We've got three press-line builders asking for the same thing: a seven-axis press-tending robot, an arm with a long boom on its end, that takes a sheet panel out of one press and puts it into the next without turning it round. They build it into their own lines, so it has to drop onto what they already have. I expect 150 a year. The arm should reach 3.1 m and the boom another 1,450 mm. At the boom's tip it carries 50 kg, gripper included, with panels up to 2 x 1 m. The base has to turn half a turn each way at 110°/s, and boom and panel at 240°/s each.

Their floor plates take M24 bolts on an 800 mm circle, at 27.5°, 37.5° and 52.5° in each quarter. On the floor we get 900 x 1,350 mm, connectors included. The arm's own flange must be ISO 9409-1-160-11-M12, because some of them hang other things there. Their quick-change plates bolt to ISO 9409-1-80-6-M8. The last metre of the boom, with that plate on, goes into a 280 mm gap between the dies. Drawing oil and hoses get everywhere, so IP67. Supply is 400 V three-phase, 3.9 kW in a normal press cycle. Their hall cranes stop us at 2,300 kg.

Build cost should stay under €45,000 without the control cabinet, or they'll go on using two simpler machines. We have the usual heavy-machinery shop: sheet metal, turning, milling, grinding, gear cutting, welding, paint, assembly. Forges, foundries, moulders, die casters, extruders, composite firms and board makers are all within a day's drive.

**Design reasoning**

**What the panel asks of the joints**

A boom that swings from one press to the next turns the panel with it. The seventh axis, at the tip, turns it back by the same angle, so the panel travels straight.

The worst pose is the arm stretched forward with the boom in line. I choose a 1,280 mm lower arm and a 1,505 mm upper arm on a shoulder 300 mm in front of the main axis. With the lower arm 85° forward and the upper arm 15° down, the wrist is 300 + 1,275 + 1,526 = 3,101 mm out. The boom, at about 60 kg, and its load put 9.81 x (50 x 1.45 + 60 x 0.72) = 1.13 kN m on the wrist. The link masses here are estimates.

**Keeping the elbow light**

A plain serial arm carries the third drive at the elbow. Its reducer alone weighs 100 kg, which adds 100 x 9.81 x 1.275 = 1.25 kN m to axis 2, and the motor comes on top. I put both drives on the shoulder line instead. One turns the lower arm. The other turns a 500 mm crank, and a rod parallel to the lower arm moves the upper arm. The price is two more castings and four more bearings.

Axis 3 then holds about 9.81 x (190 x 1.0 + 30 x 1.53 + 60 x 2.2 + 50 x 2.98) = 5.1 kN m, against 7.0 rated. Axis 2 sees 530 kg at the elbow and the arm's own 270 kg: 9.81 x (530 x 1.275 + 270 x 0.64) = 8.3 kN m, which is too much. To take off 5.85 kN m, a counterweight on a 0.5 m lever would weigh 1.2 t and break the crane limit, and a bigger reducer costs money and holding current. Two nested coil springs in a cylinder do it. At 85° they press with 19.4 kN on a 302 mm lever and take off 5.85 kN m, leaving 2.5 for the motor.

**Seven drives from three motors**

At 4,500 rpm a motor turns 27,000°/s. A ratio of 185 gives axis 1 146°/s, and 105 and 89 give axes 6 and 7 257 and 303. Axes 2 and 3 get 203.5. The large motor is rated at 43 N m. At 16 kPa on a rotor 126.6 x 110 it gives 2π x 0.0633² x 0.11 x 16,000 = 44 N m, so the reducers set the limits: 4.9 kN m on axis 1 and 7.0 on axes 2 and 3.

Axis 1 peaks at 12.25 kN m. On roughly 4,800 kg m² at full reach, the motor's own rotor left out, it gets to 110°/s in 0.75 s.

Axis 4 has to let the wrist's cables through its middle, so its motor stands beside the tube and drives it by three spur stages, 139:1. The bore is lined to 38 mm, which passes a 26 mm plug beside a 9 mm lead. It is rated 2.0 kN m against the wrist's 1.13. Axis 5 has a 90:1 bevel gearbox and 44:18 spur gears, rated 1.35 kN m. With the tip raised 30°, the drop from wrist to load brings the 1.13 to 9.81 x (50 x 1.58 + 60 x 0.86) = 1.28.

Axis 6 lifts nothing while the boom is level. At 30° of tilt it holds half of 1.13, or 0.57 kN m, against 0.59, so the controller stops the loaded boom there. Its main bearing carries up to 1.2 kN m as a tilting moment and is rated for 1.66.

I build the motors from bought stators, rotors, brakes and resolvers in our own housings. Three large, one medium and three small make 1,050 a year. That pays for an extrusion die for each octagonal housing, while flanges and lids are milled from plate and need no tool.

**The gap between the dies**

A motor standing at the tip would make the stack about 400 mm high: 172 above the boom and 227 below its top. So motor 7 stands inside a 220 mm drum between flange and boom, and a 14 mm pitch belt runs through the boom to an equal pulley. The boom is 127 mm thick. From the studs on its top to the nose of the quick-change plate it measures 252 mm.

A flat 50 kg panel of 2 x 1 m has 50 x (4 + 1) / 12 = 21 kg m². The rated 400 N m brings the panel alone to 240°/s in 0.22 s. At the 800 N m peak the belt pulls 800 / 0.0646 = 12.4 kN, which I want tested.

Carbon fibre would make the lightest boom. Two bent channels of 4 mm aluminium, welded into a tube between cast ends, sag about 490 x (1,260³ − 160³) / (3 x 70,000 x 8.9 x 10⁶) = 0.5 mm under the load. That is little against the 28 mm left in the die gap, so the cost aim decides for aluminium.

**Iron, steel and stops**

At 150 a year a pattern for each large link pays, and a die does not. Base, frame, arms, crank, rod, gear case and wrist are sand-cast ductile iron, mostly hollow, with draft and 3 mm of stock on machined faces. Weldments would need stress relief and long seams for the same shapes. Drum, boom ends and wrist covers are cast aluminium. Gears are 16MnCr5, hobbed, case-hardened and ground. Most shafts and pins are turned from 42CrMo4, and plain covers and brackets are laser-cut. Most of our few plastic parts are printed from nylon powder, without tools.

A fixed stop would cost axis 1 its half turn each way: a 60 mm pin and a 40 mm dog on a 343 mm radius take up about 17°. My pin is hinged. The dog tips it 13° and is held about a degree past half a turn on either side.

**Lines, sealing and assembly**

A connector hood stands 93 mm off the base. On the flank, with its cable, it would use up the 900 mm of width, so the connectors sit on a sloping panel at the rear. Cables rise through a 94 mm liner in the hollow first reducer, then up the lower arm and through the elbow to a junction box. A 65 mm conduit takes the boom's lines over the wrist. A rotary feed-through carries air and signals across axis 7, so no line swings under the tip. Covers have gaskets, O-rings or sealant, cable ways have split rubber transits, and shafts have lip seals. Drawing oil swells the transits' EPDM and the wrist buffers' natural rubber, so both must become nitrile.

The turret goes on the base first, then lower arm and crank as a pair, upper arm, balancer, wrist and boom, each built aside. Every motor has a plug and is held by four screws; for motors 5 to 7, wrist or boom must come off first. Jack screws hold the springs squeezed while the balancer is fitted or drawn off.

**Against the brief**

- Reach: met, 3,101 mm. An upper arm of a round 1,500 mm would miss it by 4 mm, so the cast extension adds 5. Boom 1,450 mm: met.
- 50 kg at the tip: met with the boom level, on rated torques and estimated masses. At 30° of tilt, axes 5 and 6 have only 5 and 4% in hand, so that is to be tested, and the tilt limit lowered if the boom weighs more than estimated. Panel 2 x 1 m: met on rated torque if it hangs centred; the belt at peak is to be tested.
- Half a turn each way: met, 180°. 110 and 240°/s: met by the ratios.
- Floor bolts: met, twelve 30 mm holes for M24 on the 800 mm circle, at the three angles. Both ISO faces: holes and recesses met, but the plate at the tip needs long M8 screws that pass through the feed-through. The arm's flange is turned to the standard's 200 mm. One of 190 would leave more room at the wrist fork but miss the standard by 10; this one still clears the fork by about 4 mm with axis 5 tilted fully back. The casting's tolerance can take half of that, so each fork has to be gauged there.
- Floor space: met, about 805 x 1,200 mm of 900 x 1,350. Die gap: met, 252 mm of 280.
- Mass: met by estimate, 2,010 kg of 2,300.
- 400 V: met, all seven stators are made for it. 3.9 kW and IP67: to be tested. The tray hatch, with 357 mm between screws, is the first place I would look for a leak; it needs more screws in between.
- Cost: not costed; a priced parts list has to be set against the €45,000 before release. Aluminium for the boom, three motor sizes, sand castings and springs in place of a larger drive serve it.

Trade-offs I accept: with the conduit fitted, axes 4 and 6 together stay within 160°. Axes 2 and 3 limit each other's travel, because the arms must stay 20° to 160° apart. A full-speed crash bends the stop pin, which is then changed; the arm runs on by up to 22°, and the builders' fences have to leave room for it.

Face to face, the screwed joint between arm tube and gear shaft would hold only about a tenth more than axis 4's peak. Slipping could loosen its screws until no brake holds boom and panel, so it has a diamond-coated friction shim like the one at axis 4's last wheel, but laid outside the joint's O-ring, which brings it to 1.1 x 0.4 / 0.15 = 2.9 times the peak. The shim holds the faces 0.2 mm apart, and the O-ring's groove is that much shallower, so the ring is squeezed as hard as the others.

design.py (build123d, millimetres) builds the pieces and their assembly, and ends with product, the parts list, where each made piece names the folder of its shop programs. Its other words: bodies: what moves as one, the first standing still; joins: how the copies of a body hold; joints: a tree, each at 0 in the pose drawn; loops: pins that close a linkage; couples: gears, screws, belts and cables; followers: pushed along until they touch; springs: their two ends; cables: drawn only; order: each copy with the way it comes from, and how far; show: about six seconds of the product at work; stands: false if it is held, hung or bolted down; mounted: what a wall, door or bench holds; pushed: stays until it is moved on; bends: pressed aside as the other moves; yearly: how many are made in a year; spec: the ratings, loads, sizes and flows of such a product; drives: what moves each axis; tools: tool points with their payload. Part 1 of 7:

FILE: design.py
"""Seven-axis press-tending robot: a 3.1 m parallel-link arm with a 1450 mm rotary boom."""

import functools
import math
from bisect import bisect
from collections import defaultdict, namedtuple
from itertools import accumulate

from build123d import *


# ---------------------------------------------------------------- axes and pose
SHOULDER_OUT, SHOULDER_HIGH = 300, 815
LOWER_LONG, CRANK_LONG = 1280, 500
TUBE_HIGH, UPPER_LONG = 280, 1505
FLANGE_OUT, DRUM_HIGH, BOOM_LONG = 200, 220, 1450
LEAN, DIP = 40, 52  # axis 2 forward of upright, axis 3 below level
BALANCER_X, BALANCER_UP = 270, 305  # its foot pin, from the middle of the shoulder

# Each link is drawn in its own frame: forward is -y, the robot's left is +x.
GROUND = Location()
SHOULDER = Pos(0, -SHOULDER_OUT, SHOULDER_HIGH)
LOWER = SHOULDER * Rot(LEAN, 0, 0)
CRANK = SHOULDER * Rot(DIP, 0, 0)
UPPER = LOWER * Pos(0, 0, LOWER_LONG) * Rot(DIP - LEAN, 0, 0)
ROD = CRANK * Pos(0, CRANK_LONG, 0) * Rot(LEAN - DIP, 0, 0)
WRIST = UPPER * Pos(0, -UPPER_LONG, TUBE_HIGH)
TILT = WRIST * Rot(-DIP, 0, 0)
BOOM = TILT * Pos(0, 0, -FLANGE_OUT - DRUM_HIGH)

# ---------------------------------------------------------------- shop sizes
DRAFT, STOCK = 1.2, 3  # of the sand castings
PITCH = {3: 0.5, 4: 0.7, 5: 0.8, 6: 1, 8: 1.25, 10: 1.5, 12: 1.75, 16: 2, 20: 2.5}
CLEARANCE = {3: 3.4, 4: 4.5, 5: 5.5, 6: 6.6, 8: 9, 10: 11, 12: 13.5, 16: 17.5, 20: 22}
HEAD = {3: 5.5, 4: 7, 5: 8.5, 6: 10, 8: 13, 10: 16, 12: 18, 16: 24, 20: 30}  # ISO 4762
HEX_KEY = {3: 2.5, 4: 3, 5: 4, 6: 5, 8: 6, 10: 8, 12: 10, 16: 14, 20: 17}
CLAMP_HOLE = 9  # for the screws that hold a casting on the machine
SLIP, PLAY, CLOSE = 0.04, 0.1, 0.03  # off a pin, off a pilot, and off a pilot that sets a gear mesh
TIGHT, FIRM = 0.05, 0.08  # on the shaft of a small and of a large press fit

WAYS = {"+X": ((1, 0, 0), (0, 1, 0)), "-X": ((-1, 0, 0), (0, -1, 0)), "+Y": ((0, 1, 0), (-1, 0, 0)),
        "-Y": ((0, -1, 0), (1, 0, 0)), "+Z": ((0, 0, 1), (1, 0, 0)), "-Z": ((0, 0, -1), (1, 0, 0))}

Drilling = namedtuple("Drilling", "at d depth tap thread pitch ream", defaults=(0, 0, 0, False))
Cut = namedtuple("Cut", "at shape depth lead over", defaults=(0, 12))  # shape: a diameter, (outer, inner) or a face


def facing(way, x=0, y=0, z=0):
    """A place on a face that looks that way."""
    return Plane((x, y, z), x_dir=WAYS[way][1], z_dir=WAYS[way][0]).location


def up(at, by):
    return at * Pos(0, 0, by)


def flipped(at):
    return at * Rot(180, 0, 0)


def spun(at, angle):
    return at * Rot(0, 0, angle)


def polar(radius, angle):
    return radius * math.cos(math.radians(angle)), radius * math.sin(math.radians(angle))


def heading(a, b):
    return math.degrees(math.atan2(b[1] - a[1], b[0] - a[0]))


def moved_on(a, far, angle):
    return a[0] + polar(far, angle)[0], a[1] + polar(far, angle)[1]


def radial(at, radius, angle, z):
    """A place on a round wall; its x runs along the axis."""
    return spun(at, angle) * Pos(radius, 0, z) * Rot(0, 90, 0)


def ring(at, d, count, start=0):
    """Places on a bolt circle."""
    return [at * Pos(*polar(d / 2, start + 360 * k / count)) for k in range(count)]


def spots(at, points):
    return [at * Pos(*p) for p in points]


def corners(a, b):
    return [(a, b), (-a, b), (-a, -b), (a, -b)]


def plain(places, d, depth):
    return [Drilling(at, d, depth) for at in places]


def clear(places, m, depth):
    return plain(places, CLEARANCE[m], depth + 1)


def tapped(places, m, thread, fine=0):
    pitch = fine or PITCH[m]
    return [Drilling(at, round(4 * (m - pitch)) / 4 if m > 12 else round(m - pitch + 0.01, 1), thread + 3 * pitch, m, thread, pitch) for at in places]


def reamed(places, d, depth):
    return [Drilling(at, d, depth, ream=True) for at in places]


def counterbores(places, m, depth):
    return [Cut(at, HEAD[m] + 2, depth, over=4) for at in places]


def bore(at, d, depth):
    """An H7 seat with its lead-in."""
    return Cut(at, d, depth, 1)


def spigot(at, d, high, outer, play=PLAY):
    """A pilot and the face round it; at is the pilot's top."""
    return Cut(at, (outer, d - play), high, 1)


def faced(at, shape, over=12):
    return Cut(at, shape, 0, over=over)


def chamfered(profile):
    """Points (r, z) or (r, z, chamfer) as a plain polygon."""
    points = []
    for before, p, after in zip(profile[-1:] + profile[:-1], profile, profile[1:] + profile[:1]):
        for q in (before, after) if len(p) > 2 else ():
            share = p[2] / math.dist(p[:2], q[:2])
            points.append((p[0] + (q[0] - p[0]) * share, p[1] + (q[1] - p[1]) * share))
        points += [p] * (len(p) == 2)
    return points


def turned(profile):
    """A half section (r, z), revolved about z."""
    with BuildPart() as part:
        with BuildSketch(Plane.XZ):
            Polygon(*chamfered(profile), align=None)
        revolve(axis=Axis.Z)
    return part.part.solid()


def sleeve(outer, inner, low, high, edge=0):
    """The half section of a ring or a disc."""
    cut = (edge,) * (edge > 0)
    return [(inner / 2, low, *cut * (inner > 0)), (outer / 2, low, *cut), (outer / 2, high, *cut), (inner / 2, high, *cut * (inner > 0))]


def looped(arcs):
    """A face from arcs (start, middle, end) and sharp corners (point,), with straight lines between them."""
    points, edges = [p for arc in arcs for p in arc], []
    if sum(a.cross(b).Z for a, b in zip(points, points[1:] + points[:1])) < 0:
        arcs = [arc[::-1] for arc in arcs[::-1]]
    for arc, following in zip(arcs, arcs[1:] + arcs[:1]):
        edges += [Edge.make_three_point_arc(*arc)] if len(arc) == 3 else []
        edges += [Edge.make_line(arc[-1], following[0])] if (arc[-1] - following[0]).length > 1e-6 else []
    return Face(Wire(edges))


def outline(*points):
    """A face from corners (x, y) or (x, y, radius)."""
    arcs = []
    for before, p, after in zip(points[-1:] + points[:-1], points, points[1:] + points[:1]):
        at = Vector(*p[:2])
        a, b = (Vector(*before[:2]) - at).normalized(), (Vector(*after[:2]) - at).normalized()
        half = math.acos(a.dot(b)) / 2
        r = p[2] if len(p) > 2 else 0
        arcs.append((at + a * r / math.tan(half), at + (a + b).normalized() * (r / math.sin(half) - r), at + b * r / math.tan(half)) if r else (at,))
    return looped(arcs)


def hull(*circles):
    """The face that a belt round these circles (x, y, radius) encloses; they follow anticlockwise, and one with a negative radius presses on its back."""
    normals = [math.atan2(b[1] - a[1], b[0] - a[0]) - math.acos((a[2] - b[2]) / math.dist(a[:2], b[:2])) for a, b in zip(circles, circles[1:] + circles[:1])]
    arcs = []
    for (x, y, r), start, end in zip(circles, normals[-1:] + normals[:-1], normals):
        sweep_angle = (end - start) % math.copysign(math.tau, r)
        arcs.append(tuple(Vector(x + r * math.cos(start + sweep_angle * t), y + r * math.sin(start + sweep_angle * t)) for t in (0, 0.5, 1)))
    return looped(arcs)


def disc(d, x=0, y=0):
    return Pos(x, y) * Face(Wire.make_circle(d / 2))


def oblong(wide, high, r=0, x=0, y=0):
    return outline(*[(x + u, y + v, r) for u, v in corners(wide / 2, high / 2)])


def slot(long, wide):
    return hull(((wide - long) / 2, 0, wide / 2), ((long - wide) / 2, 0, wide / 2))


def rim_points(face, count, start=0.03):
    return [tuple(face.outer_wire().position_at((start + k / count) % 1))[:2] for k in range(count)]


def prism(at, face, low, high):
    return up(at, low) * Solid.extrude(face, (0, 0, high - low))


def slab(at, face, high, edge=0, draft=DRAFT):
    """A drafted block on that place, with its top edge rounded."""
    block = Solid.extrude_taper(face, Vector(0, 0, high), draft) if draft else Solid.extrude(face, (0, 0, high))
    return at * (block.fillet(edge, block.faces().sort_by(Axis.Z)[-1].edges()) if edge else block)


def across(face, right, left, edge=0):
    """An outline in (y, z), drafted both ways from the parting at x = 0."""
    sides = [slab(facing("+X"), face, high, edge) if high else None for high in (right, left)]
    return [side for side in (sides[0] and sides[0].mirror(Plane.YZ), sides[1]) if side]


def upright(face, top, bottom, parting, edge):
    """An outline that is symmetric about x, drafted up and down from the parting."""
    return [slab(facing("+Z", z=parting), face, top - parting, edge), slab(facing("-Z", z=parting), face, parting - bottom, edge)]


def sideways(face, low, high):
    """An outline in (y, z), straight from x = low to high."""
    return prism(facing("+X"), face, low, high)


def fused(*solids):
    return solids[0].fuse(*solids[1:]).clean()


def cutter(feature):
    """What a drill, tap or mill takes away."""
    if isinstance(feature, Drilling):
        r = feature.d / 2
        mouth = [(feature.tap / 2, 1), (feature.tap / 2, -feature.thread), (r, -feature.thread)] if feature.tap else [(r, 1)]
        return feature.at * turned([(0, 1), *mouth, (r, -feature.depth), (0, -feature.depth - 0.6 * r)])
    at, shape, depth, lead, over = feature
    if isinstance(shape, Face):
        return prism(at, shape, -depth, over)
    outer, inner = (d / 2 for d in (shape if isinstance(shape, tuple) else (shape, 0)))
    if lead and inner:
        return at * turned([(0, over), (outer, over), (outer, -depth), (inner, -depth), (inner, -lead), (inner - lead, 0), (0, 0)])
    if lead:
        return at * turned([(0, over), (outer + lead, over), (outer + lead, 0), (outer, -lead), (outer, -depth), (0, -depth)])
    return at * turned(sleeve(2 * outer, 2 * inner, -depth, over))


def machine(*lists):
    """Takes the listed seats, faces and holes out of the part that is being built."""
    for features in lists:
        add([cutter(f) for f in features], mode=Mode.SUBTRACT)


def part_of(solids, *features):
    """Plain solids joined, less their features."""
    with BuildPart() as part:
        add(solids)
        machine(*features)
    return part.part


def casting(raw, room, *features):
    """A cast body less its cores, machined."""
    with BuildPart() as part:
        add(raw)
        add(room, mode=Mode.SUBTRACT)
        machine(*features)
    return part.part


# ---------------------------------------------------------------- lofted bodies


def section(x, y0, y1, z0, z1, n, mid, slope, side):
    """The outline across X at x: y0 to y1 wide at height mid, z0 to z1 high. n: 2 an ellipse, 3 full, 6 nearly square; (above, below) if they differ. Both halves lean in from mid by slope, the draft."""
    y, half, edges = (y0 + y1) / 2, (y1 - y0) / 2, []
    for high, power in zip((z1 - mid, z0 - mid), n if isinstance(n, tuple) else (n, n)):
        if abs(high) < 1e-6:
            edges.append(Edge.make_line((x, y1, mid), (x, y0, mid)))
            continue
        lean = min(slope * abs(high), 0.6 * half)
        turns = [k * math.pi / 400 for k in range(401)]
        rise = [abs(math.sin(t)) ** (2 / power) if 0 < k < 400 else 0 for k, t in enumerate(turns)]
        fine = [Vector(x, y + (half - lean * r) * math.copysign(abs(math.cos(t)) ** (2 / power), math.cos(t)), mid + high * r) for t, r in zip(turns, rise)]
        run = [0, *accumulate((b - a).length for a, b in zip(fine, fine[1:]))]
        spots = [(bisect(run, s := run[-1] * k / 12) - 1, s) for k in range(1, 12)]
        points = [fine[0], *(fine[i] + (fine[i + 1] - fine[i]) * ((s - run[i]) / (run[i + 1] - run[i])) for i, s in spots), fine[-1]]
        ways = [Vector(0, -lean, way * high).normalized() * (run[-1] / 12) for way in (1, -1)]
        edges.append(Edge.make_spline(points, ways, parameters=list(range(13)), scale=False))
    return Wire([edges[side < 0], Edge.make_line((x, y0, mid), (x, y1, mid))] if side else edges)


def rounded(s, depth, how):
    """Rows that close the end s over depth: a "dome", a barrel about "y" or "z" (which narrows at its tip, for draft), or "flat" with an edge of that radius."""
    x, y0, y1, z0, z1, n, mid = s
    y, out = (y0 + y1) / 2, []
    for f in (0.12, 0.2, 0.3, 0.4, 0.5, 0.6, 0.7, 0.8, 0.87, 0.93, 0.97, 0.99, 1):
        fy, fz = {"dome": (f, f), "y": (1, f), "z": (f, 1 - (1 - f) ** 4 * 1.3), "flat": (1, 1)}[how]
        edge = abs(depth) * (1 - f) * (how == "flat")
        out.append((x + depth * (1 - math.sqrt(1 - f * f)), y + (y0 - y) * fy + edge, y + (y1 - y) * fy - edge, mid + (z0 - mid) * fz + edge, mid + (z1 - mid) * fz - edge, n, mid))
    return out


def even(rows):
    """Rows at even steps, on curves that pass through the given ones and never overshoot them: a loft through uneven sections bulges."""
    flat = [(*r[:5], *(r[5] if isinstance(r[5], tuple) else (r[5], r[5])), r[6]) for r in rows]
    steps = [math.hypot(b[0] - a[0], max(abs(v - u) for u, v in zip(a[1:5], b[1:5]))) for a, b in zip(flat, flat[1:])]
    rates = [[(v - u) / h for u, v in zip(a, b)] for a, b, h in zip(flat, flat[1:], steps)]
    slopes = [rates[0], *([2 * p * q / (p + q) if p * q > 0 else 0 for p, q in zip(a, b)] for a, b in zip(rates, rates[1:])), rates[-1]]
    out, count = [], min(max(round(sum(steps) / 15), 20), 40)
    for i in range(count):
        s, k = i * sum(steps) / (count - 1), 0
        while k < len(steps) - 1 and s > steps[k]:
            s, k = s - steps[k], k + 1
        t, h = s / steps[k], steps[k]
        r = [(1 + 2 * t) * (1 - t) ** 2 * a + t * (1 - t) ** 2 * h * p + t * t * (3 - 2 * t) * b + t * t * (t - 1) * h * q for a, b, p, q in zip(flat[k], flat[k + 1], slopes[k], slopes[k + 1])]
        out.append((*r[:5], (r[5], r[6]), r[7]))
    return out


def laid(rows, wall, start, end, past):
    rows = [(*r[:5], r[5] if len(r) > 5 else 2.5, r[6] if len(r) > 6 else (r[3] + r[4]) / 2) for r in rows]
    if wall:
        slope = lambda k, i: (rows[min(k + 1, len(rows) - 1)][i] - rows[max(k - 1, 0)][i]) / (rows[min(k + 1, len(rows) - 1)][0] - rows[max(k - 1, 0)][0])
        rows = [(r[0], *(r[i] + wall * math.hypot(1, slope(k, i)) * (1 if i % 2 else -1) for i in range(1, 5)), *r[5:]) for k, r in enumerate(rows)]
    for way, how in ((1, start), (-1, end)):
        first, rest = (rows[0], rows[1:]) if way > 0 else (rows[-1], rows[-2::-1])
        first = (first[0] + way * (wall if how else -past * bool(wall)), *first[1:])
        rows = ((rounded(first, way * max(how[0] - wall, 1), how[1]) if how else [first]) + rest)[::way]
    return even(rows)


def body(rows, wall=0.0, start=None, end=None, side=0, past=1.0, draft=1.5, at=Plane.XY):
    """A smooth solid along X through rows (x, y0, y1, z0, z1, n, mid); n and mid may be left off; mid = z0 (a flat bottom) is for solid bodies with square or dome ends only.
    start, end: (depth, "dome", "y", "z" or "flat") closes that end inside the first or last x, round or with an edge radius, and the next row lies further in than depth; None cuts it square and leaves it open.
    With wall: the room inside, which runs past an open end. side: 1 or -1 gives only what lies above or below mid; a room then reaches 1 past it, so that a half shell is the one less the other. at: where X, Y and Z lie."""
    rows = [(*r[:6], r[6] - side * bool(wall)) for r in laid(rows, wall, start, end, past)]
    near = [(rows[max(k - 1, 0)], rows[min(k + 1, len(rows) - 1)]) for k in range(len(rows))]
    steep = [min(math.hypot(1, max(abs(b[1] - a[1]), abs(b[2] - a[2])) / (b[0] - a[0])), 4) for a, b in near]
    return Solid.make_loft([at * section(*r, math.tan(math.radians(draft)) * s, side) for r, s in zip(rows, steep)])


# ---------------------------------------------------------------- standard parts
class Bearing(namedtuple("Bearing", "bore outer wide code kind")):
    """Clearance C3. Its rings are pressed into N7 and onto m5; an outer ring that has to float slides in H7, a large one in F7."""
    seat = property(lambda size: size.outer - 0.03)
    sliding_seat = property(lambda size: size.outer + (0.06 if size.outer > 100 else 0.02))
    journal = property(lambda size: size.bore + (0.02 if size.bore > 35 else 0.012))


class Separable(Bearing):
    """Type NJ: the rollers stay in the outer ring, and the inner ring, which has one rib, slides into them."""
    race = property(lambda size: {17: 22.1, 25: 31.5}[size.bore])
    rib = property(lambda size: {17: 25, 25: 34.7}[size.bore])


class Taper(namedtuple("Taper", "bore outer wide code cone cup roller rollers e")):
    """cone and cup: the rings' widths. Both are pressed in hard, and a shim sets the play afterwards."""
    kind = "taper roller"
    seat = property(lambda size: size.outer - 0.07)
    journal = property(lambda size: size.bore + (0.06 if size.bore > 80 else 0.04))


BALL_6003, BALL_6204, BALL_6205, BALL_6207 = (Bearing(*size, "deep-groove ball") for size in ((17, 35, 10, "6003"), (20, 47, 14, "6204"), (25, 52, 15, "6205"), (35, 72, 17, "6207")))
ROLLER_203, ROLLER_205 = (Separable(*size, "cylindrical roller") for size in ((17, 40, 12, "NJ203"), (25, 52, 15, "NJ205")))
IDLER_BEARING, PINION_BEARING = (Bearing(*size, "cylindrical roller") for size in ((70, 125, 24, "NUP214"), (50, 80, 16, "NUP1010")))
ELBOW_BEARING, TILT_BEARING = Taper(55, 100, 22.75, "30211", 21, 18, 10.6, 20, 0.4), Taper(80, 110, 20, "32916", 20, 16, 7, 32, 0.35)
TUBE_FRONT_BEARING, TUBE_REAR_BEARING = Taper(120, 180, 38, "32024", 38, 29, 14, 28, 0.46), Taper(80, 125, 29, "32016", 29, 22, 10.5, 25, 0.43)
PIVOT_BEARING, CRANK_BEARING = Bearing(50, 90, 28, "BS2-2210", "sealed spherical roller"), Bearing(80, 140, 40, "BS2-2216", "sealed spherical roller")
PRELOAD_SHIM = 1  # picked at assembly, so that a pair of taper roller bearings runs without play
END_FLOAT, RELIEF = 0.5, 1.5  # behind a sliding outer ring, and under an inner ring in a blind seat
WAVE_HIGH = 2  # a wave spring as fitted; free it is 3.5
FRICTION_SHIM = 0.2  # diamond-coated foil, which raises the friction in a bolted face to 0.4 and more

Key = namedtuple("Key", "wide high long sunk")  # DIN 6885 A
KEY_5, KEY_6, KEY_6_SHORT, KEY_8_SHORT, KEY_8_LONG, KEY_10 = (Key(*size) for size in ((5, 5, 20, 3), (6, 6, 20, 3.5), (6, 6, 14, 3.5), (8, 7, 20, 4), (8, 7, 40, 4), (10, 8, 28, 5)))
Spline = namedtuple("Spline", "count minor major wide")  # ISO 14, centred on its minor diameter
SPLINE = Spline(8, 32, 38, 6)
Circlip = namedtuple("Circlip", "shaft thick groove slot wide lug gap")  # DIN 471
CIRCLIP_50 = Circlip(50, 2, 47, 2.15, 5.1, 6.9, 6.3)
Gland = namedtuple("Gland", "thread long flats high cable")
GLAND_20 = Gland(20, 8, 25, 27, 13)
# Cables with their screens and sheaths. A motor's has four power cores (4, 1.5 or 0.75 mm2) and five thin pairs, for brake, thermistor and resolver.
LARGE_CABLE, MEDIUM_CABLE, SMALL_CABLE, BUS_CABLE, AIR_HOSE = 16, 12, 9, 8, 10
UPPER_HARNESS, WRIST_HARNESS = 26, 20  # sleeves: round three small cables, bus and air, and round two small cables
HOLDER_REACH, BESIDE = 38, 26  # the upper harness runs so far from the face that holds it, and motor 4's cable so far beside it
SYNC_D, SYNC_R = 8, 234  # each axis is zeroed by a gauge that enters a reamed hole in both of its links; those of axes 2 and 3 lie on this radius
ORing = namedtuple("ORing", "bore cord")
Opening = namedtuple("Opening", "wide high r")
GASKET_WIDE, GASKET_THICK, REBATE = 8, 6, 4  # sponge rubber, squeezed by a third as its plate comes down on the casting
DOWEL_D, DOWEL_LONG, DOWEL_FIT = 8, 24, 0.03  # a pin's hole is reamed so much under size to hold it, and over size to slip on it
DIAMOND_D, DIAMOND_LAND = 7.98, 1.6  # the head of a diamond pin, f6
Gear = namedtuple("Gear", "module teeth shift low high")
BACKLASH = 0.015


def make_screw(m, long):
    """ISO 4762."""
    with BuildPart() as screw:
        add(turned([(0, -long), (m / 2, -long, 0.6), (m / 2, 0), (HEAD[m] / 2, 0), (HEAD[m] / 2, m, m / 10), (0, m)]))
        with BuildSketch(Plane.XY.offset(m)):
            RegularPolygon(HEX_KEY[m] / 2, 6, major_radius=False)
        extrude(amount=-0.55 * m, mode=Mode.SUBTRACT)
    return screw.part


def hexagon(flats, low, high):
    return prism(GROUND, outline(*[polar(flats / math.sqrt(3), 60 * k) for k in range(6)]), low, high)


def make_nut():
    """ISO 7040 M6, with its nylon insert."""
    return part_of([hexagon(10, 0, 5.2), turned([(0, 5.2), (4.7, 5.2), (4.7, 7, 0.7), (0, 7)])], [Cut(Pos(0, 0, 7), 6, 8)])


def make_oil_plug():
    """DIN 906 M12 x 1.5; its taper is left out"""
    with BuildPart() as plug:
        add(turned(sleeve(12, 0, -10, 0, 0.9)))
        add(hexagon(6, -5, 0), mode=Mode.SUBTRACT)
    return plug.part


def plug_threads(places, deep):
    return tapped(places, 12, deep, 1.5)


def make_dowel(d, long):
    """ISO 8734."""
    return part_of(turned(sleeve(d, 0, 0, long, d / 10)))


def make_diamond_pin():
    """The second pin of a pair. Its head bears on two lands at +y and -y only, and so takes up the scatter in the distance of the holes, along x."""
    r, land = DOWEL_D / 2, DIAMOND_LAND / 2
    with BuildPart() as pin:
        add(make_dowel(DOWEL_D, DOWEL_LONG))
        with BuildSketch(Plane.XY.offset(DOWEL_LONG / 2)):
            with PolarLocations(0, 2):
                Polygon((land, -r), (r + 1, -r), (r + 1, r), (land, r), (r - 1, 0), align=None)
        extrude(amount=DOWEL_LONG / 2, mode=Mode.SUBTRACT)
        machine([Cut(Pos(0, 0, DOWEL_LONG), (DOWEL_D + 2, DIAMOND_D), DOWEL_LONG / 2)])
    return pin.part


def dowel_holes(places, slip=False):
    """For a pin that is pressed in by half its length; slip: in the piece that is set on it."""
    return reamed(map(flipped, places), DOWEL_D + DOWEL_FIT, DOWEL_LONG / 2 + 2) if slip else reamed(places, DOWEL_D - DOWEL_FIT, DOWEL_LONG / 2 + 2)


def sync_holes(places, depth=14):
    return reamed(places, SYNC_D, depth)


def blind_seat(at, size, sliding=False):
    """Its floor touches the outer ring only."""
    deep = size.wide + END_FLOAT * sliding
    return [bore(at, size.sliding_seat if sliding else size.seat, deep), Cut(up(at, -deep), size.outer - 6, RELIEF, over=0)]


def make_wave_spring(size):
    """Three waves on a bearing's outer ring; it is drawn a tenth into each face that it presses on."""
    thick, swing = 0.4, (WAVE_HIGH - 0.2) / 2
    rims = [Edge.make_spline([Vector(*polar(size.outer / 2 - inset, a), swing * (1 + math.cos(math.radians(3 * a))) - 0.1) for a in range(0, 360, 15)], periodic=True) for inset in (0.3, 3.3)]
    return part_of(Solid.extrude(Face.make_surface_from_curves(*rims), (0, 0, thick)))


def make_friction_shim(outer, inner, screws):
    return part_of(turned(sleeve(outer, inner + 0.5, 0, FRICTION_SHIM)), clear([Pos(at.position.X, at.position.Y, FRICTION_SHIM) for at in screws], 10, 1))


def make_damper(d, high, m, stud):
    return part_of(turned([(0, -stud), (m / 2, -stud, 0.8), (m / 2, 0), (d / 2, 0), (d / 2, high, 3), (0, high)]))


def make_cable_holder():
    """A hinged, rubber-lined clip on a post; the harness runs along x."""
    clip = facing("+X", z=HOLDER_REACH)
    return part_of([turned([(0, -15), (5, -15, 0.6), (5, 0), (0, 0)]), hexagon(17, 0, HOLDER_REACH - 14), prism(clip, disc(UPPER_HARNESS + 8), -10, 10), prism(clip, oblong(14, 8, 2, 20), -10, 10)],
                   [Cut(up(clip, 10), UPPER_HARNESS, 21)])


def make_stud():
    return part_of(turned(sleeve(20, 0, -56, 0, 0.6)))


def make_standoff(m, flats, high, stud):
    return part_of([hexagon(flats, 0, high), turned([(0, -stud), (m / 2, -stud, 0.5), (m / 2, 0), (0, 0)])], standoff_thread(m, high))


def standoff_thread(m, high):
    return tapped([Pos(0, 0, high)], m, 2 * m)


def roller_row(size):
    """The radii of the outer raceway, and of the two rings' faces."""
    return [size.bore / 2 + share * (size.outer - size.bore) / 2 for share in (0.8, 0.27, 0.7)]


def make_outer_ring(size):
    (row, _, face), w = roller_row(size), size.wide
    return part_of(turned([(face, 0), (size.outer / 2, 0, 1), (size.outer / 2, w, 1), (face, w), (face, 0.8 * w), (row, 0.8 * w), (row, 0.2 * w), (face, 0.2 * w)]))


def make_inner_ring(size):
    """With its row of balls or rollers as one ridge."""
    (row, face, _), w, play = roller_row(size), size.wide, 0.04
    return part_of(turned([(size.bore / 2, 0, 0.6), (face, 0), (face, 0.2 * w + play), (row - play, 0.2 * w + play), (row - play, 0.8 * w - play), (face, 0.8 * w - play), (face, w), (size.bore / 2, w, 0.6)]))


def make_roller_ring(size):
    """The outer ring of a separable bearing, with its rollers as one ridge."""
    (*_, face), row, w = roller_row(size), size.race / 2 + 0.02, size.wide
    return part_of(turned([(face, 0), (size.outer / 2, 0, 1), (size.outer / 2, w, 1), (face, w), (face, 0.8 * w), (row, 0.8 * w, 0.3), (row, 0.2 * w, 0.3), (face, 0.2 * w)]))


def make_ribbed_ring(size):
    """The inner ring of a separable bearing. Its rib leaves the shaft a little end float."""
    race, rib, w, foot = size.race / 2, size.rib / 2, size.wide, 0.8 * size.wide + 0.1
    return part_of(turned([(size.bore / 2, 0, 0.6), (race, 0, 0.8), (race, foot), (rib, foot), (rib, w), (size.bore / 2, w, 0.6)]))


def roller_cones(size):
    """The angles of the outer raceway and of the rollers' axes, the height where they meet, and the way from there to a roller's middle."""
    pitch, angle = (size.bore + size.outer) / 4, math.atan(size.e / 1.5)
    lean = angle
    for _ in range(8):
        lean = angle - math.atan(size.roller / 2 * math.sin(lean) / pitch)
    return angle, lean, size.wide - 0.53 * size.cone - pitch / math.tan(lean), pitch / math.sin(lean)


def make_cup(size):
    angle, _, apex, _ = roller_cones(size)
    with BuildPart() as cup:
        add(turned([(0.04 - apex * math.tan(angle), 0), (size.outer / 2, 0), (size.outer / 2, size.cup), (0.04 + (size.cup - apex) * math.tan(angle), size.cup)]))
        fillet(cup.edges().filter_by(GeomType.CIRCLE).group_by(Axis.Z)[0].sort_by(SortBy.RADIUS)[-1], 1.5)
    return cup.part


def make_cone(size):
    """The inner ring with its rollers and their cage."""
    (angle, lean, apex, far), d, back = roller_cones(size), size.roller, size.wide
    low, high, long, front = back - 0.87 * size.cone, back - 0.19 * size.cone, 0.68 * size.cone, back - size.cone
    r_low, r_high = ((z - apex) * math.tan(2 * lean - angle) + 0.05 for z in (low, high))
    cage = [((size.bore + size.outer) / 4 + 0.2 * d + side * math.tan(lean), (low + high) / 2 + side) for side in (-0.41 * size.cone, 0.41 * size.cone)]
    with BuildPart() as cone:
        add(turned(cage + [(r - 0.12 * d, z) for r, z in cage[::-1]]))
        with Locations(*[Rot(0, 0, 360 * k / size.rollers) * Pos(0, 0, apex) * Rot(0, math.degrees(lean), 0) * Pos(0, 0, far) for k in range(size.rollers)]):
            Cone((far - long / 2) * math.tan(angle - lean), (far + long / 2) * math.tan(angle - lean), long)
        add(turned([(size.bore / 2, front), (r_low + 0.12 * d, front), (r_low + 0.12 * d, low), (r_low, low), (r_high, high), (r_high + 0.35 * d, high), (r_high + 0.35 * d, back), (size.bore / 2, back)]))
        fillet(cone.edges().filter_by(GeomType.CIRCLE).group_by(Axis.Z)[-1].sort_by(SortBy.RADIUS)[0], 2)
    return cone.part


def make_shaft_seal(shaft, outer, wide):
    """DIN 3760 A, open toward +z."""
    r, rim = shaft / 2, outer / 2
    return part_of(turned([(r + 0.22 * wide, 0), (rim, 0, 0.6), (rim, wide, 0.6), (rim - 1.8, wide), (rim - 1.8, 0.28 * wide), (r + 0.32 * wide, 0.28 * wide),
                           (r + 0.32 * wide, 0.95 * wide), (r + 0.2 * wide, 0.95 * wide), (r, 0.76 * wide), (r, 0.68 * wide), (r + 0.2 * wide, 0.28 * wide)]))


def make_sealing_cap(d, wide):
    rim = d / 2 + 0.45  # its rubber jacket is squeezed in the bore
    return part_of(turned([(0, wide - 2), (d / 2 - 3, wide - 2), (d / 2 - 3, 0), (rim, 0, 0.6), (rim, wide, 0.6), (0, wide)]))


def ring_groove(at, size):
    """In a face: it squeezes the cord by 23%, which lies against its outer wall and fills it to three quarters."""
    return Cut(at, (size.bore + 1.96 * size.cord, size.bore - 0.84 * size.cord), round(0.77 * size.cord, 1), over=1)


def shaft_groove(r, bore_r, z, size):
    """In a half section, about z: the bore squeezes the cord by 23%, which fills it to three quarters."""
    floor, half = bore_r - round(0.77 * size.cord, 1), 0.7 * size.cord
    return [(r, z - half), (floor, z - half), (floor, z + half), (r, z + half)]


def make_o_ring(size):
    with BuildPart() as o_ring:
        Torus((size.bore + size.cord) / 2, size.cord / 2)
    return o_ring.part


def around(opening, by=0):
    return oblong(opening.wide + 2 * by, opening.high + 2 * by, opening.r + by)


def rebate(at, opening):
    return prism(at, around(opening, GASKET_WIDE + 1), -REBATE, 10)


def make_gasket(opening):
    return part_of(prism(GROUND, (around(opening, GASKET_WIDE + 0.5) - around(opening, 0.5)).face(), -GASKET_THICK, 0))


def make_shim(inner, outer, thick):
    """DIN 988."""
    return make_ring(outer, inner + PLAY, thick)


def make_ring(outer, inner, high):
    """A bush, a band, a rubber sleeve, or the room of a coil spring."""
    return part_of(turned(sleeve(outer, inner, 0, high)))


def make_liner(outer, inner, long):
    """A tube with a collar on its top."""
    return part_of(turned([(inner / 2, 0), (outer / 2, 0, 0.8), (outer / 2, long), (outer / 2 + 4, long), (outer / 2 + 4, long + 1.5), (inner / 2, long + 1.5, 1)]))


def make_circlip(size):
    inner, lug_x = size.groove / 2, size.gap / 2 + 2.5
    with BuildPart() as clip:
        with BuildSketch() as flat:
            with Locations((0, 0.2 * size.wide)):
                Circle(inner + 0.8 * size.wide)
            with Locations((-lug_x, -0.6 * inner), (lug_x, -0.6 * inner)):
                Rectangle(5, inner + size.lug, align=(Align.CENTER, Align.MAX))
            Circle(inner + size.lug, mode=Mode.INTERSECT)
            Circle(inner, mode=Mode.SUBTRACT)
            Rectangle(size.gap, inner + 2 * size.lug, align=(Align.CENTER, Align.MAX), mode=Mode.SUBTRACT)
            fillet(flat.vertices(), 0.15 * size.wide)
            with Locations(*[(x, -math.sqrt((inner + size.lug - 2.5) ** 2 - x**2)) for x in (-lug_x, lug_x)]):
                Circle(1.25, mode=Mode.SUBTRACT)  # for the pliers
        extrude(amount=size.thick)
    return clip.part


def make_key(key):
    """Its origin lies on the shaft's surface."""
    return part_of(prism(GROUND, slot(key.long, key.wide), -key.sunk, key.high - key.sunk))


def key_seat(key, d, z):
    return Cut(radial(GROUND, d / 2, 0, z), slot(key.long, key.wide), key.sunk, over=1)


def keyway_reach(key, d):
    return d / 2 + key.high - key.sunk + 0.3


def keyway(key, d, low, high):
    """In a hub, along +x."""
    return prism(GROUND, oblong(keyway_reach(key, d), key.wide, 0, keyway_reach(key, d) / 2), low, high)


def make_cable_gland(size):
    r, nut = size.thread / 2, size.flats / 2 - 0.5
    with BuildPart() as gland:
        add([turned([(0, -size.long), (r, -size.long, 0.6), (r, 0), (nut, 0), (nut, size.high, 2), (0, size.high)]), hexagon(size.flats, 0, 6), hexagon(size.flats, 7.5, size.high - 9)])
        Hole(size.cable / 2)
    return gland.part


def gland_thread(at, size, deep):
    return tapped([at], size.thread, deep, 1.5)


def make_grommet(cable_d, hole, wall):
    """Its neck is squeezed in the hole."""
    r, rim, neck = cable_d / 2, hole / 2, hole / 2 + 0.07 * (hole - cable_d)
    return part_of(turned([(r, -wall - 2), (rim + 1.4, -wall - 2, 0.8), (rim + 1.4, -wall), (neck, -wall), (neck, 0), (rim + 2, 0), (rim + 2, 2, 0.8), (r, 2)]))


def make_blanking_plug(cable_d, hole, wall):
    return part_of([make_grommet(cable_d, hole, wall), prism(GROUND, disc(hole), 0, 2)])


def make_transit(face, holes):
    """A split rubber block that is squeezed into a wall round its cables (x, y, diameter)."""
    return part_of(prism(GROUND, face, -10, 10), [Cut(Pos(x, y, 10), d, 21) for x, y, d in holes])


def make_hose_clip(d):
    """DIN 3017: the band, and the housing of its worm."""
    return part_of([turned(sleeve(d + 1.6, d, 0, 12)), prism(GROUND, oblong(10, 24, 2, d / 2 + 5.2), 0, 12)])


def make_ring_terminal():
    with BuildPart() as terminal:
        add([prism(GROUND, hull((0, 0, 6), (12, 0, 2.4)), 0, 1), facing("+X", z=2.8) * turned(sleeve(6.7, 3.6, 12, 26.5))])
        Hole(3.2)
    return terminal.part


# ---------------------------------------------------------------- spur gears
def apart(a, b):
    return a.module * (a.teeth + b.teeth) / 2


def tip_radius(gear):
    return gear.module * (gear.teeth / 2 + 1 + gear.shift)


def meshed(gear, angle, mate, toward):
    """How far the mate is turned, if the gear is turned by angle and the mate lies toward that way."""
    return toward + 180 - (180 - (toward - angle) * gear.teeth) / mate.teeth


def tooth_gaps(gear):
    """What the hob takes away: involute flanks of 20 degrees, a tooth on +x."""
    pitch, pressure = gear.module * gear.teeth / 2, math.radians(20)
    base, root, rim = pitch * math.cos(pressure), tip_radius(gear) - 2.25 * gear.module, tip_radius(gear) + 0.01
    half = (gear.module * (math.pi / 2 + 2 * gear.shift * math.tan(pressure)) - BACKLASH) / (2 * pitch) + math.tan(pressure) - pressure
    first, last = (math.sqrt((r / base) ** 2 - 1) for r in (max(base, root), rim))
    rolls = [first + (last - first) * share for share in ((0, 0.35, 0.6, 0.8, 1) if gear.teeth < 60 else (0, 0.5, 1))]  # two arcs, or one where the flank is nearly straight
    flank = [(base * math.hypot(1, roll), math.degrees(half - roll + math.atan(roll))) for roll in rolls]
    step, arcs = 360 / gear.teeth, []
    for k in range(gear.teeth):
        foot = [[(Vector(*polar(root, k * step + side * (flank[0][1] + math.degrees(0.15 * gear.module / root)))),)] * (root < base - 0.05) for side in (-1, 1)]  # it widens to the root
        rising, falling = ([Vector(*polar(r, k * step + side * a)) for r, a in flank[::-side]] for side in (-1, 1))
        rise, fall = ([points[n:n + 3] for n in range(0, len(points) - 1, 2)] for points in (rising, falling))
        arcs += [*foot[0], *rise, (Vector(*polar(rim + 0.2, k * step)),), *fall, *foot[1]]
    return prism(GROUND, Face(Wire.make_circle(rim + 2), [looped(arcs).outer_wire()]), gear.low, gear.high)


def spline_outline(top_play=0):
    """The ribs of the splined shaft, or the slots of its hub; between them it runs inside the minor diameter."""
    rib = [(x, side * SPLINE.wide / 2) for x, side in ((SPLINE.minor / 2 - 2, -1), (SPLINE.major / 2 - top_play, -1), (SPLINE.major / 2 - top_play, 1), (SPLINE.minor / 2 - 2, 1))]
    return outline(*[polar(math.hypot(*p), heading((0, 0), p) + 360 * k / SPLINE.count) for k in range(SPLINE.count) for p in rib])


def geared(profile, gear, *features, hub=None):
    """A turned blank with its teeth; hub: the key and the bore of a keyway."""
    with BuildPart() as part:
        add(turned(profile))
        add(tooth_gaps(gear), mode=Mode.SUBTRACT)
        if hub:
            add(keyway(*hub, gear.low - 10, gear.high + 10), mode=Mode.SUBTRACT)
        machine(*features)
    return part.part


# ---------------------------------------------------------------- base
BASE_HALF, BASE_FRONT, BASE_REAR, BASE_HEEL = 399, 425, 715, 655
DECK, TRAY_TOP, TRAY_FRONT, BASE_WALL = 100, 213, 370, 24
BOSS_TOP, BOSS_UNDER = 208, 168
ANCHOR_CIRCLE, ANCHOR_ANGLES, ANCHOR_SEAT = 800, (27.5, 37.5, 52.5), 80  # twelve M24 floor bolts
ANCHORS = [facing("+Z", sx * x, sy * y, ANCHOR_SEAT) for x, y in (polar(ANCHOR_CIRCLE / 2, a) for a in ANCHOR_ANGLES) for sx, sy in corners(1, 1)]
SLEEVE_D = 120  # cable sleeve of axis 1
BASE_BOLTS = ring(facing("-Z", z=BOSS_UNDER), 280, 12, 15)
STOP_X, STOP_Y, STOP_PIVOT, STOP_SOCKET_TOP, STOP_SOCKET_FLOOR, STOP_D = 340, -47, 78, 122, 12, 60
STOP_SLOT, STOP_AXLE = (82, STOP_D + 2), (16, 100)  # the socket is a slot, whose round ends cradle the tipped pin at its rim and at its foot
STOP_SOCKET, STOP_DRAIN = spun(facing("+Z", STOP_X, STOP_Y, STOP_SOCKET_TOP), 90), facing("-Z", STOP_X, STOP_Y + 35)
AXLE_SUNK, KEEPER = 4, (24, 8.4, 2)  # the axle lies between the floor of its hole and a washer under a screw, which laps over its end
KEEPER_AT = facing("+X", BASE_HALF - AXLE_SUNK + 0.5, STOP_Y, STOP_PIVOT - 16)
KEEPER_SEAT = [Cut(facing("+Z", KEEPER_AT.position.X, STOP_Y, DECK), oblong(30, 50, 11, 15), DECK - STOP_PIVOT + 30, over=2)]  # a flat for the washer
SYNC_1_Y, LUG_TOP = -320, 132
REAR_SLOPE = math.degrees(math.atan2(BASE_REAR - BASE_HEEL, TRAY_TOP))
REAR_FACE = Pos(0, (BASE_REAR + BASE_HEEL) / 2, TRAY_TOP / 2) * Rot(-REAR_SLOPE, 0, 0) * facing("+Y")
REAR_SCREWS = corners(385, 70) + corners(130, 100)
HATCH = facing("+Z", y=510, z=TRAY_TOP)
HATCH_SCREWS = corners(357, 75) + [(0, 75), (0, -75)]
TRAY_OPENING, REAR_OPENING, CABLE_WAY, TRAY_FLOOR = Opening(680, 116, 15), Opening(736, 168, 20), Opening(150, 48, 15), 24
CABLE_WAY_AT, EARTH = facing("+Y", y=382, z=50), facing("+Z", 300, 500, TRAY_FLOOR + 4) * Rot(0, 0, 180)  # the earth point is left bare of paint
BASE_CLAMPS = [(110, -355), (-110, -355), (0, 335)]  # threads that hold the bare casting on the machine
GUIDE_SLEEVES = [bore(flipped(up(at, -ANCHOR_SEAT)), 36, 15) for at in (ANCHORS[4], ANCHORS[6])]  # two sleeves in the foundation locate the foot
BASE_UNDERSIDE = [faced(facing("-Z"), oblong(900, 900)), faced(facing("-Z", z=BOSS_UNDER), 316, 6), *GUIDE_SLEEVES]
BASE_TOPSIDE = [spigot(facing("+Z", z=BOSS_TOP + 5), 200, 5, 430), bore(facing("+Z", z=BOSS_TOP + 5), SLEEVE_D, 47),
                *[faced(at, 56, 8) for at in ANCHORS], Cut(STOP_SOCKET, slot(*STOP_SLOT), STOP_SOCKET_TOP - STOP_SOCKET_FLOOR)]
BASE_LIFTING = tapped([facing("+Z", x, y, DECK + 4) for x, y in BASE_CLAMPS], 12, 40)
BASE_HOLES = [*BASE_LIFTING, *plain([up(at, 5) for at in ANCHORS], 30, ANCHOR_SEAT + 8), *clear(BASE_BOLTS, 16, BOSS_TOP - BOSS_UNDER),
              *tapped(spots(REAR_FACE, REAR_SCREWS), 6, 12), *tapped(spots(HATCH, HATCH_SCREWS), 6, 12),
              *tapped([EARTH], 6, 12), *plain([STOP_DRAIN], 6, STOP_SOCKET_FLOOR + 2), *reamed([facing("+X", BASE_HALF, STOP_Y, STOP_PIVOT)], STOP_AXLE[0] - DOWEL_FIT, AXLE_SUNK + STOP_AXLE[1]),
              *tapped([KEEPER_AT], 8, 16), *sync_holes([facing("+Z", 0, SYNC_1_Y, LUG_TOP)])]


def bolt_recess(sx, sy):
    end = 355 if sy > 0 else 460
    return outline(*[(sx * x, sy * y, 20) for x, y in ((195, 300), (335, 130), (450, 130), (450, end), (195, end))])


@functools.cache
def base_body():
    nose = [(BASE_HALF, TRAY_FRONT + 80, 15), (BASE_HALF, -195, 130), (225, -405, 170)]
    foot = outline(*nose, (0, -BASE_FRONT, 1400), *[(-x, y, r) for x, y, r in nose[::-1]])
    tray = oblong(2 * BASE_HALF, BASE_REAR + 30 - TRAY_FRONT, 18, 0, (BASE_REAR + 30 + TRAY_FRONT) / 2)
    with BuildPart() as base:
        add(slab(facing("+Z", z=-STOCK), foot, DECK + STOCK, 7))
        add(slab(facing("+Z", z=-STOCK), tray, TRAY_TOP + STOCK, 7))
        add(turned([(0, 60), (335, 60), (332, DECK - 2), (235, 142), (212, 152, 6), (203, 180), (200, BOSS_TOP + STOCK), (106, BOSS_TOP + STOCK), (103, BOSS_TOP + 8), (0, BOSS_TOP + 8)]))
        add(slab(up(STOP_SOCKET, -62), oblong(150, 100, 24), 62, 5))
        add(slab(facing("+Z", 0, -335, 60), oblong(110, 70, 14), LUG_TOP - 60, 6))  # lug for the calibration gauge
        add(slab(facing("+Z", 0, -335, 60), oblong(180, 30, 10), LUG_TOP - 74, 5))  # and its ribs
        for signs in corners(1, 1):
            add(slab(GROUND, bolt_recess(*signs), 40, 5, 8).mirror(Plane.XY).moved(Pos(0, 0, ANCHOR_SEAT + 43)), mode=Mode.SUBTRACT)
    return base.part


@functools.cache
def base_room():
    inner = BASE_HALF - BASE_WALL
    with BuildPart() as room:
        add(slab(facing("+Z", z=-10), outline((inner, 362, 30), (-inner, 362, 30), (-inner, -186, 106), (-213, -381, 146), (213, -381, 146), (inner, -186, 106)), DECK - BASE_WALL + 10, 8, 0))
        add(turned([(0, 0), (310, 0), (310, 70), (215, 120), (182, 135), (172, BOSS_UNDER - STOCK, 6), (SLEEVE_D / 2 - STOCK, BOSS_UNDER - STOCK), (SLEEVE_D / 2 - STOCK, 240), (0, 240)]))
        for angle in (40, 140, 220, 320):  # ribs from the boss to the floor bolts
            add(Rot(0, 0, angle) * prism(GROUND, oblong(260, 20, 0, 305), 15, 200), mode=Mode.SUBTRACT)
        add(prism(GROUND, oblong(130, 136, 20, STOP_X, STOP_Y), 0, 120), mode=Mode.SUBTRACT)
        add(prism(GROUND, oblong(1000, 1400, 0, 0, 150), -10, 5))
        add([prism(at, disc(48), -100, 40) for at in ANCHORS], mode=Mode.SUBTRACT)  # a post under each floor bolt
        add([prism(GROUND, bolt_recess(*signs), ANCHOR_SEAT - 18, 130) for signs in corners(1, 1)], mode=Mode.SUBTRACT)
        add(slab(facing("+Z", z=TRAY_FLOOR), oblong(2 * inner - 8, 230, 20, 0, 510), TRAY_TOP - 44, 10, 0) - prism(EARTH, disc(20), -10, 0))  # tray
        add([prism(HATCH, around(TRAY_OPENING), -40, 10), rebate(HATCH, TRAY_OPENING)])
        add(prism(facing("+Y", z=TRAY_TOP / 2), around(REAR_OPENING._replace(high=REAR_OPENING.high * math.cos(math.radians(REAR_SLOPE)))), 590, 760))
        add([prism(REAR_FACE, oblong(900, 400), 0, 150), rebate(REAR_FACE, REAR_OPENING)])
        add(prism(CABLE_WAY_AT, around(CABLE_WAY), -82, 58))
        add(prism(STOP_SOCKET, slot(*[size - 2 * STOCK for size in STOP_SLOT]), STOP_SOCKET_FLOOR + STOCK - STOP_SOCKET_TOP, 18))
    return room.part


def make_base():
    return casting(base_body(), base_room(), BASE_UNDERSIDE, *[[cut] for cut in BASE_TOPSIDE[:2]], BASE_TOPSIDE[2:] + KEEPER_SEAT, BASE_HOLES)


# ---------------------------------------------------------------- frame
FRAME_UNDER, FRAME_DECK, FRAME_HALF = 385, 432, 330
CHEEK_IN, CHEEK_OUT, CHEEK_R, REDUCER_SEAT = 205, 322, 270, 300
SHOULDER_COVER_D, SHOULDER_CIRCLE, SHOULDER_BOLTS, SHOULDER_CASE_D = 444, 412, 20, 380
TURRET_D, TURRET_PILOT, TURRET_CIRCLE, TURRET_BOLTS = 570, 450, 520, 24
MOTOR_1_OUT, MOTOR_1_ANGLE, PEDESTAL = 215, 33, 60
MOTOR_1 = facing("+Z", *polar(MOTOR_1_OUT, MOTOR_1_ANGLE), FRAME_DECK + PEDESTAL) * Rot(0, 0, MOTOR_1_ANGLE + 90)
LUG_R, LUG_SIDE, LUG_FACE, FOOT_CIRCLE = 58, BALANCER_X - 27, BALANCER_X - 37, 80  # the foot pin's flange is sunk into the lug's side
BALANCER_FOOT = facing("+X", LUG_FACE, -SHOULDER_OUT, SHOULDER_HIGH + BALANCER_UP)
BOARD_HATCH = facing("+X", CHEEK_OUT, -250, 514)
BOARD_HATCH_SCREWS, BOARD_OPENING, BOARD_WAY_AT, BOARD_WAY_D = corners(120, 54), Opening(272, 78, 15), BOARD_HATCH * Pos(100, 0, -106), 50
BLOCK_SEATS = [facing("+X", FRAME_HALF, -18, 418), facing("-X", -FRAME_HALF, -18, 418)]
BLOCK_SCREWS, DOG_DOWELS, DOG_DOWEL = [(-134, 0), (134, 0)], [(-85, 0), (85, 0)], (20, 40)
FRAME_PLUGS = [(-130, 70), (60, -140)]  # oil fill and vent
DECK_CLAMPS = [(side * x, y) for x, y in ((306, 136), (70, -310)) for side in (1, -1)]  # holes that hold it on the machine
FRAME_CLAMPS = [(-95, 630), (-455, 625)]  # holes that hold it on the machine

FRAME_PADS = [*FRAME_CLAMPS, (-SHOULDER_OUT, 434)]  # it lies on these to be bored
# Four M20 swivel rings of 2000 kg each lift the folded robot, whose centre of gravity lies between them
LIFTING_RINGS = [at for side, way in ((1, "+X"), (-1, "-X")) for at in (facing(way, side * (FRAME_HALF + STOCK), *FRAME_CLAMPS[1]), facing("+Z", side * 160, 255, FRAME_DECK + STOCK))]
# A degree past each end of axis 2, a lug of the lower arm meets the face of a damper, which stands on a buttress of the left cheek. The drive's peak presses it with 7.5 MPa.
# It takes up the 3.6 kJ of full speed in 42 mm, or ten degrees, with 250 kN at the end; the buttress then bears 180 MPa, and the stud nothing
AXIS_2_RANGE, SHOULDER_DAMPER, DAMPER_X, DAMPER_ARM, DAMPER_SHORT = (-42, 85), (100, 80, 16, 25), 150, 238, 60  # its axis passes the shoulder at DAMPER_ARM, and its face lies DAMPER_SHORT before that point
LUG_ANGLES, LUG_IN, LUG_WIDE, LUG_PLATE, SYNC_ANGLE, ARCH_TOP = (59, 162), 96, 104, 32, 110, 596
# On the faces of the arm's rear and front lug, in the arm's frame; y points away from the shoulder.
ARM_LUGS = [Rot(angle, 0, 0) * facing(way, DAMPER_X, DAMPER_ARM) * Rot(0, 0, turn) * Pos(0, 0, -DAMPER_SHORT) for angle, way, turn in zip(LUG_ANGLES, ("-Z", "+Z"), (180, 0))]
SHOULDER_DAMPERS = [SHOULDER * Rot(end + past, 0, 0) * up(lug, SHOULDER_DAMPER[1]) * Rot(0, 180, 0) for lug, end, past in zip(ARM_LUGS, AXIS_2_RANGE, (-1, 1))]
FRAME_HOLDER = spun(facing("+Z", -40, -185, FRAME_DECK + STOCK), 90)
FOOT_IN, FOOT_OUT = 272, 296  # upside down it stands on the balancer's lug and on a cast-on foot, which is milled off after


def cheek(side, x):
    return facing("+X" if side > 0 else "-X", side * x, -SHOULDER_OUT, SHOULDER_HIGH)


def cheek_seats(side):
    block_seat = faced(BLOCK_SEATS[side < 0], oblong(370, 70, 10, 0, 9 * side), 45)
    return [Cut(cheek(side, CHEEK_OUT), SHOULDER_COVER_D + 2, CHEEK_OUT - REDUCER_SEAT, over=2), bore(cheek(side, REDUCER_SEAT), SHOULDER_CASE_D, 33), block_seat]


def over_cheek():
    return (oblong(230, 190, 0, 0, CHEEK_R + 40) - disc(2 * CHEEK_R - 6)).face()


FRAME_FOOT = [Cut(cheek(-1, FOOT_OUT), over_cheek(), FOOT_OUT - FOOT_IN + 2, over=2)]
FRAME_UNDERSIDE = [faced(facing("-Z", z=FRAME_UNDER), TURRET_D + 4, 5), bore(facing("-Z", z=FRAME_UNDER), TURRET_PILOT, 8)]
FRAME_TOPSIDE = [faced(MOTOR_1, oblong(188, 188, 24)), bore(MOTOR_1, 130, 14), faced(facing("+Z", z=FRAME_DECK), SLEEVE_D + 50), bore(facing("+Z", z=FRAME_DECK), SLEEVE_D + 30, 13)]
FRAME_LUG = [faced(BALANCER_FOOT, 2 * LUG_R + 12, 16), bore(BALANCER_FOOT, 50, LUG_FACE - CHEEK_IN + 2)]
FRAME_EYES = plug_threads(spots(Pos(0, 0, FRAME_DECK + STOCK), FRAME_PLUGS), 62) + plain(spots(Pos(0, 0, FRAME_DECK + STOCK), DECK_CLAMPS), CLAMP_HOLE, 67)
FRAME_LIFTING = plain([facing(way, side * (FRAME_HALF + STOCK), y, z) for y, z in FRAME_CLAMPS for side, way in ((1, "+X"), (-1, "-X"))], CLAMP_HOLE, 70)
FRAME_SYNC = sync_holes([facing("+Z", 0, SYNC_1_Y, FRAME_DECK + STOCK), *spots(cheek(1, CHEEK_OUT), [polar(SYNC_R, angle) for angle in (SYNC_ANGLE + LEAN, 0)])], 58)
FRAME_HOLES = [*FRAME_EYES[:len(FRAME_PLUGS)], *FRAME_SYNC, *tapped(LIFTING_RINGS, 20, 34), *tapped(SHOULDER_DAMPERS, 16, 29), *tapped([FRAME_HOLDER], 10, 18),
               *tapped(ring(BALANCER_FOOT, FOOT_CIRCLE, 6), 8, LUG_FACE - CHEEK_IN + 3),
               *reamed(spots(BLOCK_SEATS[1], DOG_DOWELS), DOG_DOWEL[0] - DOWEL_FIT, DOG_DOWEL[1] / 2 + 2),
               *tapped(ring(facing("-Z", z=FRAME_UNDER), TURRET_CIRCLE, TURRET_BOLTS, 7.5), 12, 24), *tapped(ring(MOTOR_1, 215, 4, 45), 12, 24),
               *tapped([at for side in (1, -1) for at in ring(cheek(side, REDUCER_SEAT), SHOULDER_CIRCLE, SHOULDER_BOLTS, 9)], 12, 37),
               *tapped(spots(BOARD_HATCH, BOARD_HATCH_SCREWS), 6, 12), *tapped([at for seat in BLOCK_SEATS for at in spots(seat, BLOCK_SCREWS)], 16, 28)]


def pedestal():
    return prism(MOTOR_1, oblong(184, 184, 22), -PEDESTAL - 20, STOCK)


def cheek_outline(inset=0):
    return hull((-SHOULDER_OUT, SHOULDER_HIGH, CHEEK_R - inset), (-388, 422, 36 - inset), (-48, 422, 36 - inset))


def side_view(at, *points):
    """An outline in (y, z) from corners (across, up, radius) on a lug's or a damper's face."""
    return outline(*[(*tuple((at * Pos(0, u, v)).position)[1:], *r) for u, v, *r in points])


def buttress_outline(seat, more=0):
    """A plate on a rib."""
    half, plate = LUG_WIDE / 2 + more, -LUG_PLATE - more
    return side_view(seat, (-half, more, 4 + more), (half, more, 4 + more), (half - 9, plate, 6), (20 + more, plate, 6), (20 + more, -100 - more, 8), (-16 - more, -100 - more, 8),
                     (-16 - more, plate, 6), (-half, plate, 6))


def buttress(seat):
    """Behind a damper; it thickens toward the cheek, and keeps clear of the reducer and of the way of motor 1."""
    side = pointing(seat, (1, 0, 0))[0]
    wedge = outline(*[(side * (x - DAMPER_X), z, r) for x, z, r in ((LUG_IN - 6, 0, 4), (280, 0, 0), (280, -24, 0), (246, -24, 6), (246, -100, 0), (CHEEK_IN - 15, -100, 0), (LUG_IN - 6, -40, 12))])
    return (prism(seat * facing("-Y"), wedge, -LUG_WIDE, LUG_WIDE) & sideways(buttress_outline(seat), 0, 300)) - prism(cheek(1, 0), disc(SHOULDER_CASE_D + 6), CHEEK_IN - 5, 300)


@functools.cache
def frame_body():
    lobes = [(FRAME_HALF + STOCK - 24, -158, 24), (FRAME_HALF + STOCK - 24, 130, 24), (160, 255, 42)]
    deck = prism(GROUND, hull((0, 0, 298), *lobes, (0, 260, 42), *[(-x, y, r) for x, y, r in lobes[::-1]]), 360, 470)
    with BuildPart() as frame:
        add(across(cheek_outline(), CHEEK_OUT, CHEEK_OUT, 24))
        notch = outline((-620, SHOULDER_HIGH + 215), (-330, SHOULDER_HIGH + 237, 200), (-240, SHOULDER_HIGH + 237, 30), (-215, SHOULDER_HIGH + 400), (-620, SHOULDER_HIGH + 400))
        add(slab(facing("+X"), notch, 100).mirror(Plane.YZ).moved(Pos(LUG_SIDE + 99, 0, 0)), mode=Mode.SUBTRACT)  # the balancer's eye swings here
        add(across(hull((-SHOULDER_OUT, SHOULDER_HIGH + BALANCER_UP, LUG_R), (-338, 1020, 30), (-215, 1020, 30)), 0, LUG_SIDE + STOCK, 6))
        add(across(hull((-310, 1100, 44), (-400, 1080, 24), (-476, 970, 30), (-330, 1020, 30)), 0, LUG_FACE, 6))  # the lug's gusset
        add([pad for at in FRAME_PADS for pad in across(disc(42, *at), FRAME_HALF + STOCK, FRAME_HALF + STOCK, 3)])
        add(across(oblong(170, 128, 8, -SHOULDER_OUT, SHOULDER_HIGH + BALANCER_UP + LUG_R - 63.5), FOOT_OUT, 0))
        add(across(buttress_outline(SHOULDER_DAMPERS[0], 6), 0, CHEEK_IN + 40, 4))  # the rear buttress stands out past the cheek
        add(deck & fused(*across(oblong(800, 75, 0, 0, 413), FRAME_HALF + 5, FRAME_HALF + 5)))
        add(across(oblong(252, 69, 0, 113, FRAME_DECK + 38.5), 0, CHEEK_OUT - 8))  # the core shapes the pedestal of motor 1 from this
    return frame.part


@functools.cache
def frame_room():
    floor, inside = FRAME_DECK + STOCK, cheek_outline(30)
    dish, cellar = (inside & oblong(700, high - low, 0, -SHOULDER_OUT, (low + high) / 2) for low, high in ((606, 1030), (floor, 580)))
    with BuildPart() as room:
        add(sideways(outline((-700, floor), (-385, floor), (-385, ARCH_TOP, 10), (-340, ARCH_TOP, 10), (-340, floor), (40, floor), (40, 1300), (-700, 1300)), -CHEEK_IN, CHEEK_IN) - pedestal())
        add(prism(facing("-Y"), outline((-190, floor, 10), (190, floor, 10), (190, ARCH_TOP - 20, 90), (-190, ARCH_TOP - 20, 90)), 330, 400))  # arch between the cheeks
        add(prism(GROUND, oblong(800, 400, 0, 0, 186), floor, 540) - pedestal())
        add(sideways(dish, CHEEK_IN - 5, 268))
        add(prism(SHOULDER_DAMPERS[1], oblong(2 * (CHEEK_IN - DAMPER_X) - 2, LUG_WIDE + 2, 2), 0, 60))  # the front damper is let into the arch
        add([buttress(seat) for seat in SHOULDER_DAMPERS], mode=Mode.SUBTRACT)
        add([sideways(dish, -268, 5 - CHEEK_IN), sideways(cellar, CHEEK_IN + 22, CHEEK_OUT - 22), sideways(cellar, 22 - CHEEK_OUT, 5 - CHEEK_IN)])
        for side in (1, -1):
            add(prism(cheek(side, 0), disc(SHOULDER_CASE_D - 2 * STOCK), CHEEK_IN - 5, 340))
            add(prism(cheek(side, 0), disc(SHOULDER_COVER_D - 4), REDUCER_SEAT + STOCK, 340))
        add(prism(cheek(-1, 0), over_cheek(), CHEEK_IN - 5, FOOT_IN))
        add([prism(BOARD_HATCH, around(BOARD_OPENING), -30, 10), rebate(BOARD_HATCH, BOARD_OPENING)])  # the measurement board hangs in the left cheek
        add(prism(BOARD_WAY_AT, disc(BOARD_WAY_D), -24, 26))
        add(prism(facing("-X", -280, -270, 508), hull((-40, 0, 36), (40, 0, 36)), 0, 60))
        add([prism(GROUND, disc(TURRET_PILOT - 2 * STOCK), 320, FRAME_UNDER + 12), prism(GROUND, disc(TURRET_D + 16), 320, FRAME_UNDER - STOCK)])
        add([prism(GROUND, disc(SLEEVE_D + 12), 360, 470), prism(MOTOR_1, disc(56), -130, 0), prism(MOTOR_1, disc(124), -40, 10), prism(MOTOR_1, oblong(136, 136, 14), -PEDESTAL - 18, -36)])
    return room.part


def make_frame():
    singles = [*FRAME_UNDERSIDE, *FRAME_TOPSIDE, *FRAME_LUG, *FRAME_FOOT, *cheek_seats(1), *cheek_seats(-1)]
    return casting(frame_body(), frame_room(), singles, FRAME_LIFTING + FRAME_EYES[len(FRAME_PLUGS):], FRAME_HOLES)


# ---------------------------------------------------------------- lower arm
HUB_FACE, HUB_CIRCLE, HUB_BOLTS, HUB_PILOT = 197, 270, 12, 200  # where a shoulder reducer's output is bolted on
LEG_LEFT, LEG_RIGHT_IN, LEG_RIGHT_OUT = 140, -100, -150
EAR_IN, EAR_OUT, ELBOW_SHAFT_D, ELBOW_CIRCLE = 100, 152, 70, 94
LOWER_WALL, RIDGE_HIGH, RIDGE_HALF = 18, 8, 9
# along the arm, back, front, right, left, fullness, parting
LOWER_ROWS = [(-115, -80, 170, -140, 180, 4.5, 0), (130, -66, 206, -146, 186, 4.5, 0), (300, -58, 216, -142, 168, 4.5, 0), (520, -54, 212, -132, 142, 4.5, 0),
              (760, -52, 194, -128, 130, 4.5, 0), (980, -52, 158, -132, 132, 4.5, 0), (1150, -56, 116, -144, 144, 4.5, 0), (1354, -74, 74, -148, 148, 4.5, 0)]
LOWER_PLANE = Plane((0, 0, 0), x_dir=(0, 0, 1), z_dir=(1, 0, 0))
LOWER_CLAMPS = [(15, 235), (-140, 235), (20, 1175)]  # holes that hold it on the machine
SYNC_BOSS, LUG_RIB = polar(SYNC_R, SYNC_ANGLE), 186
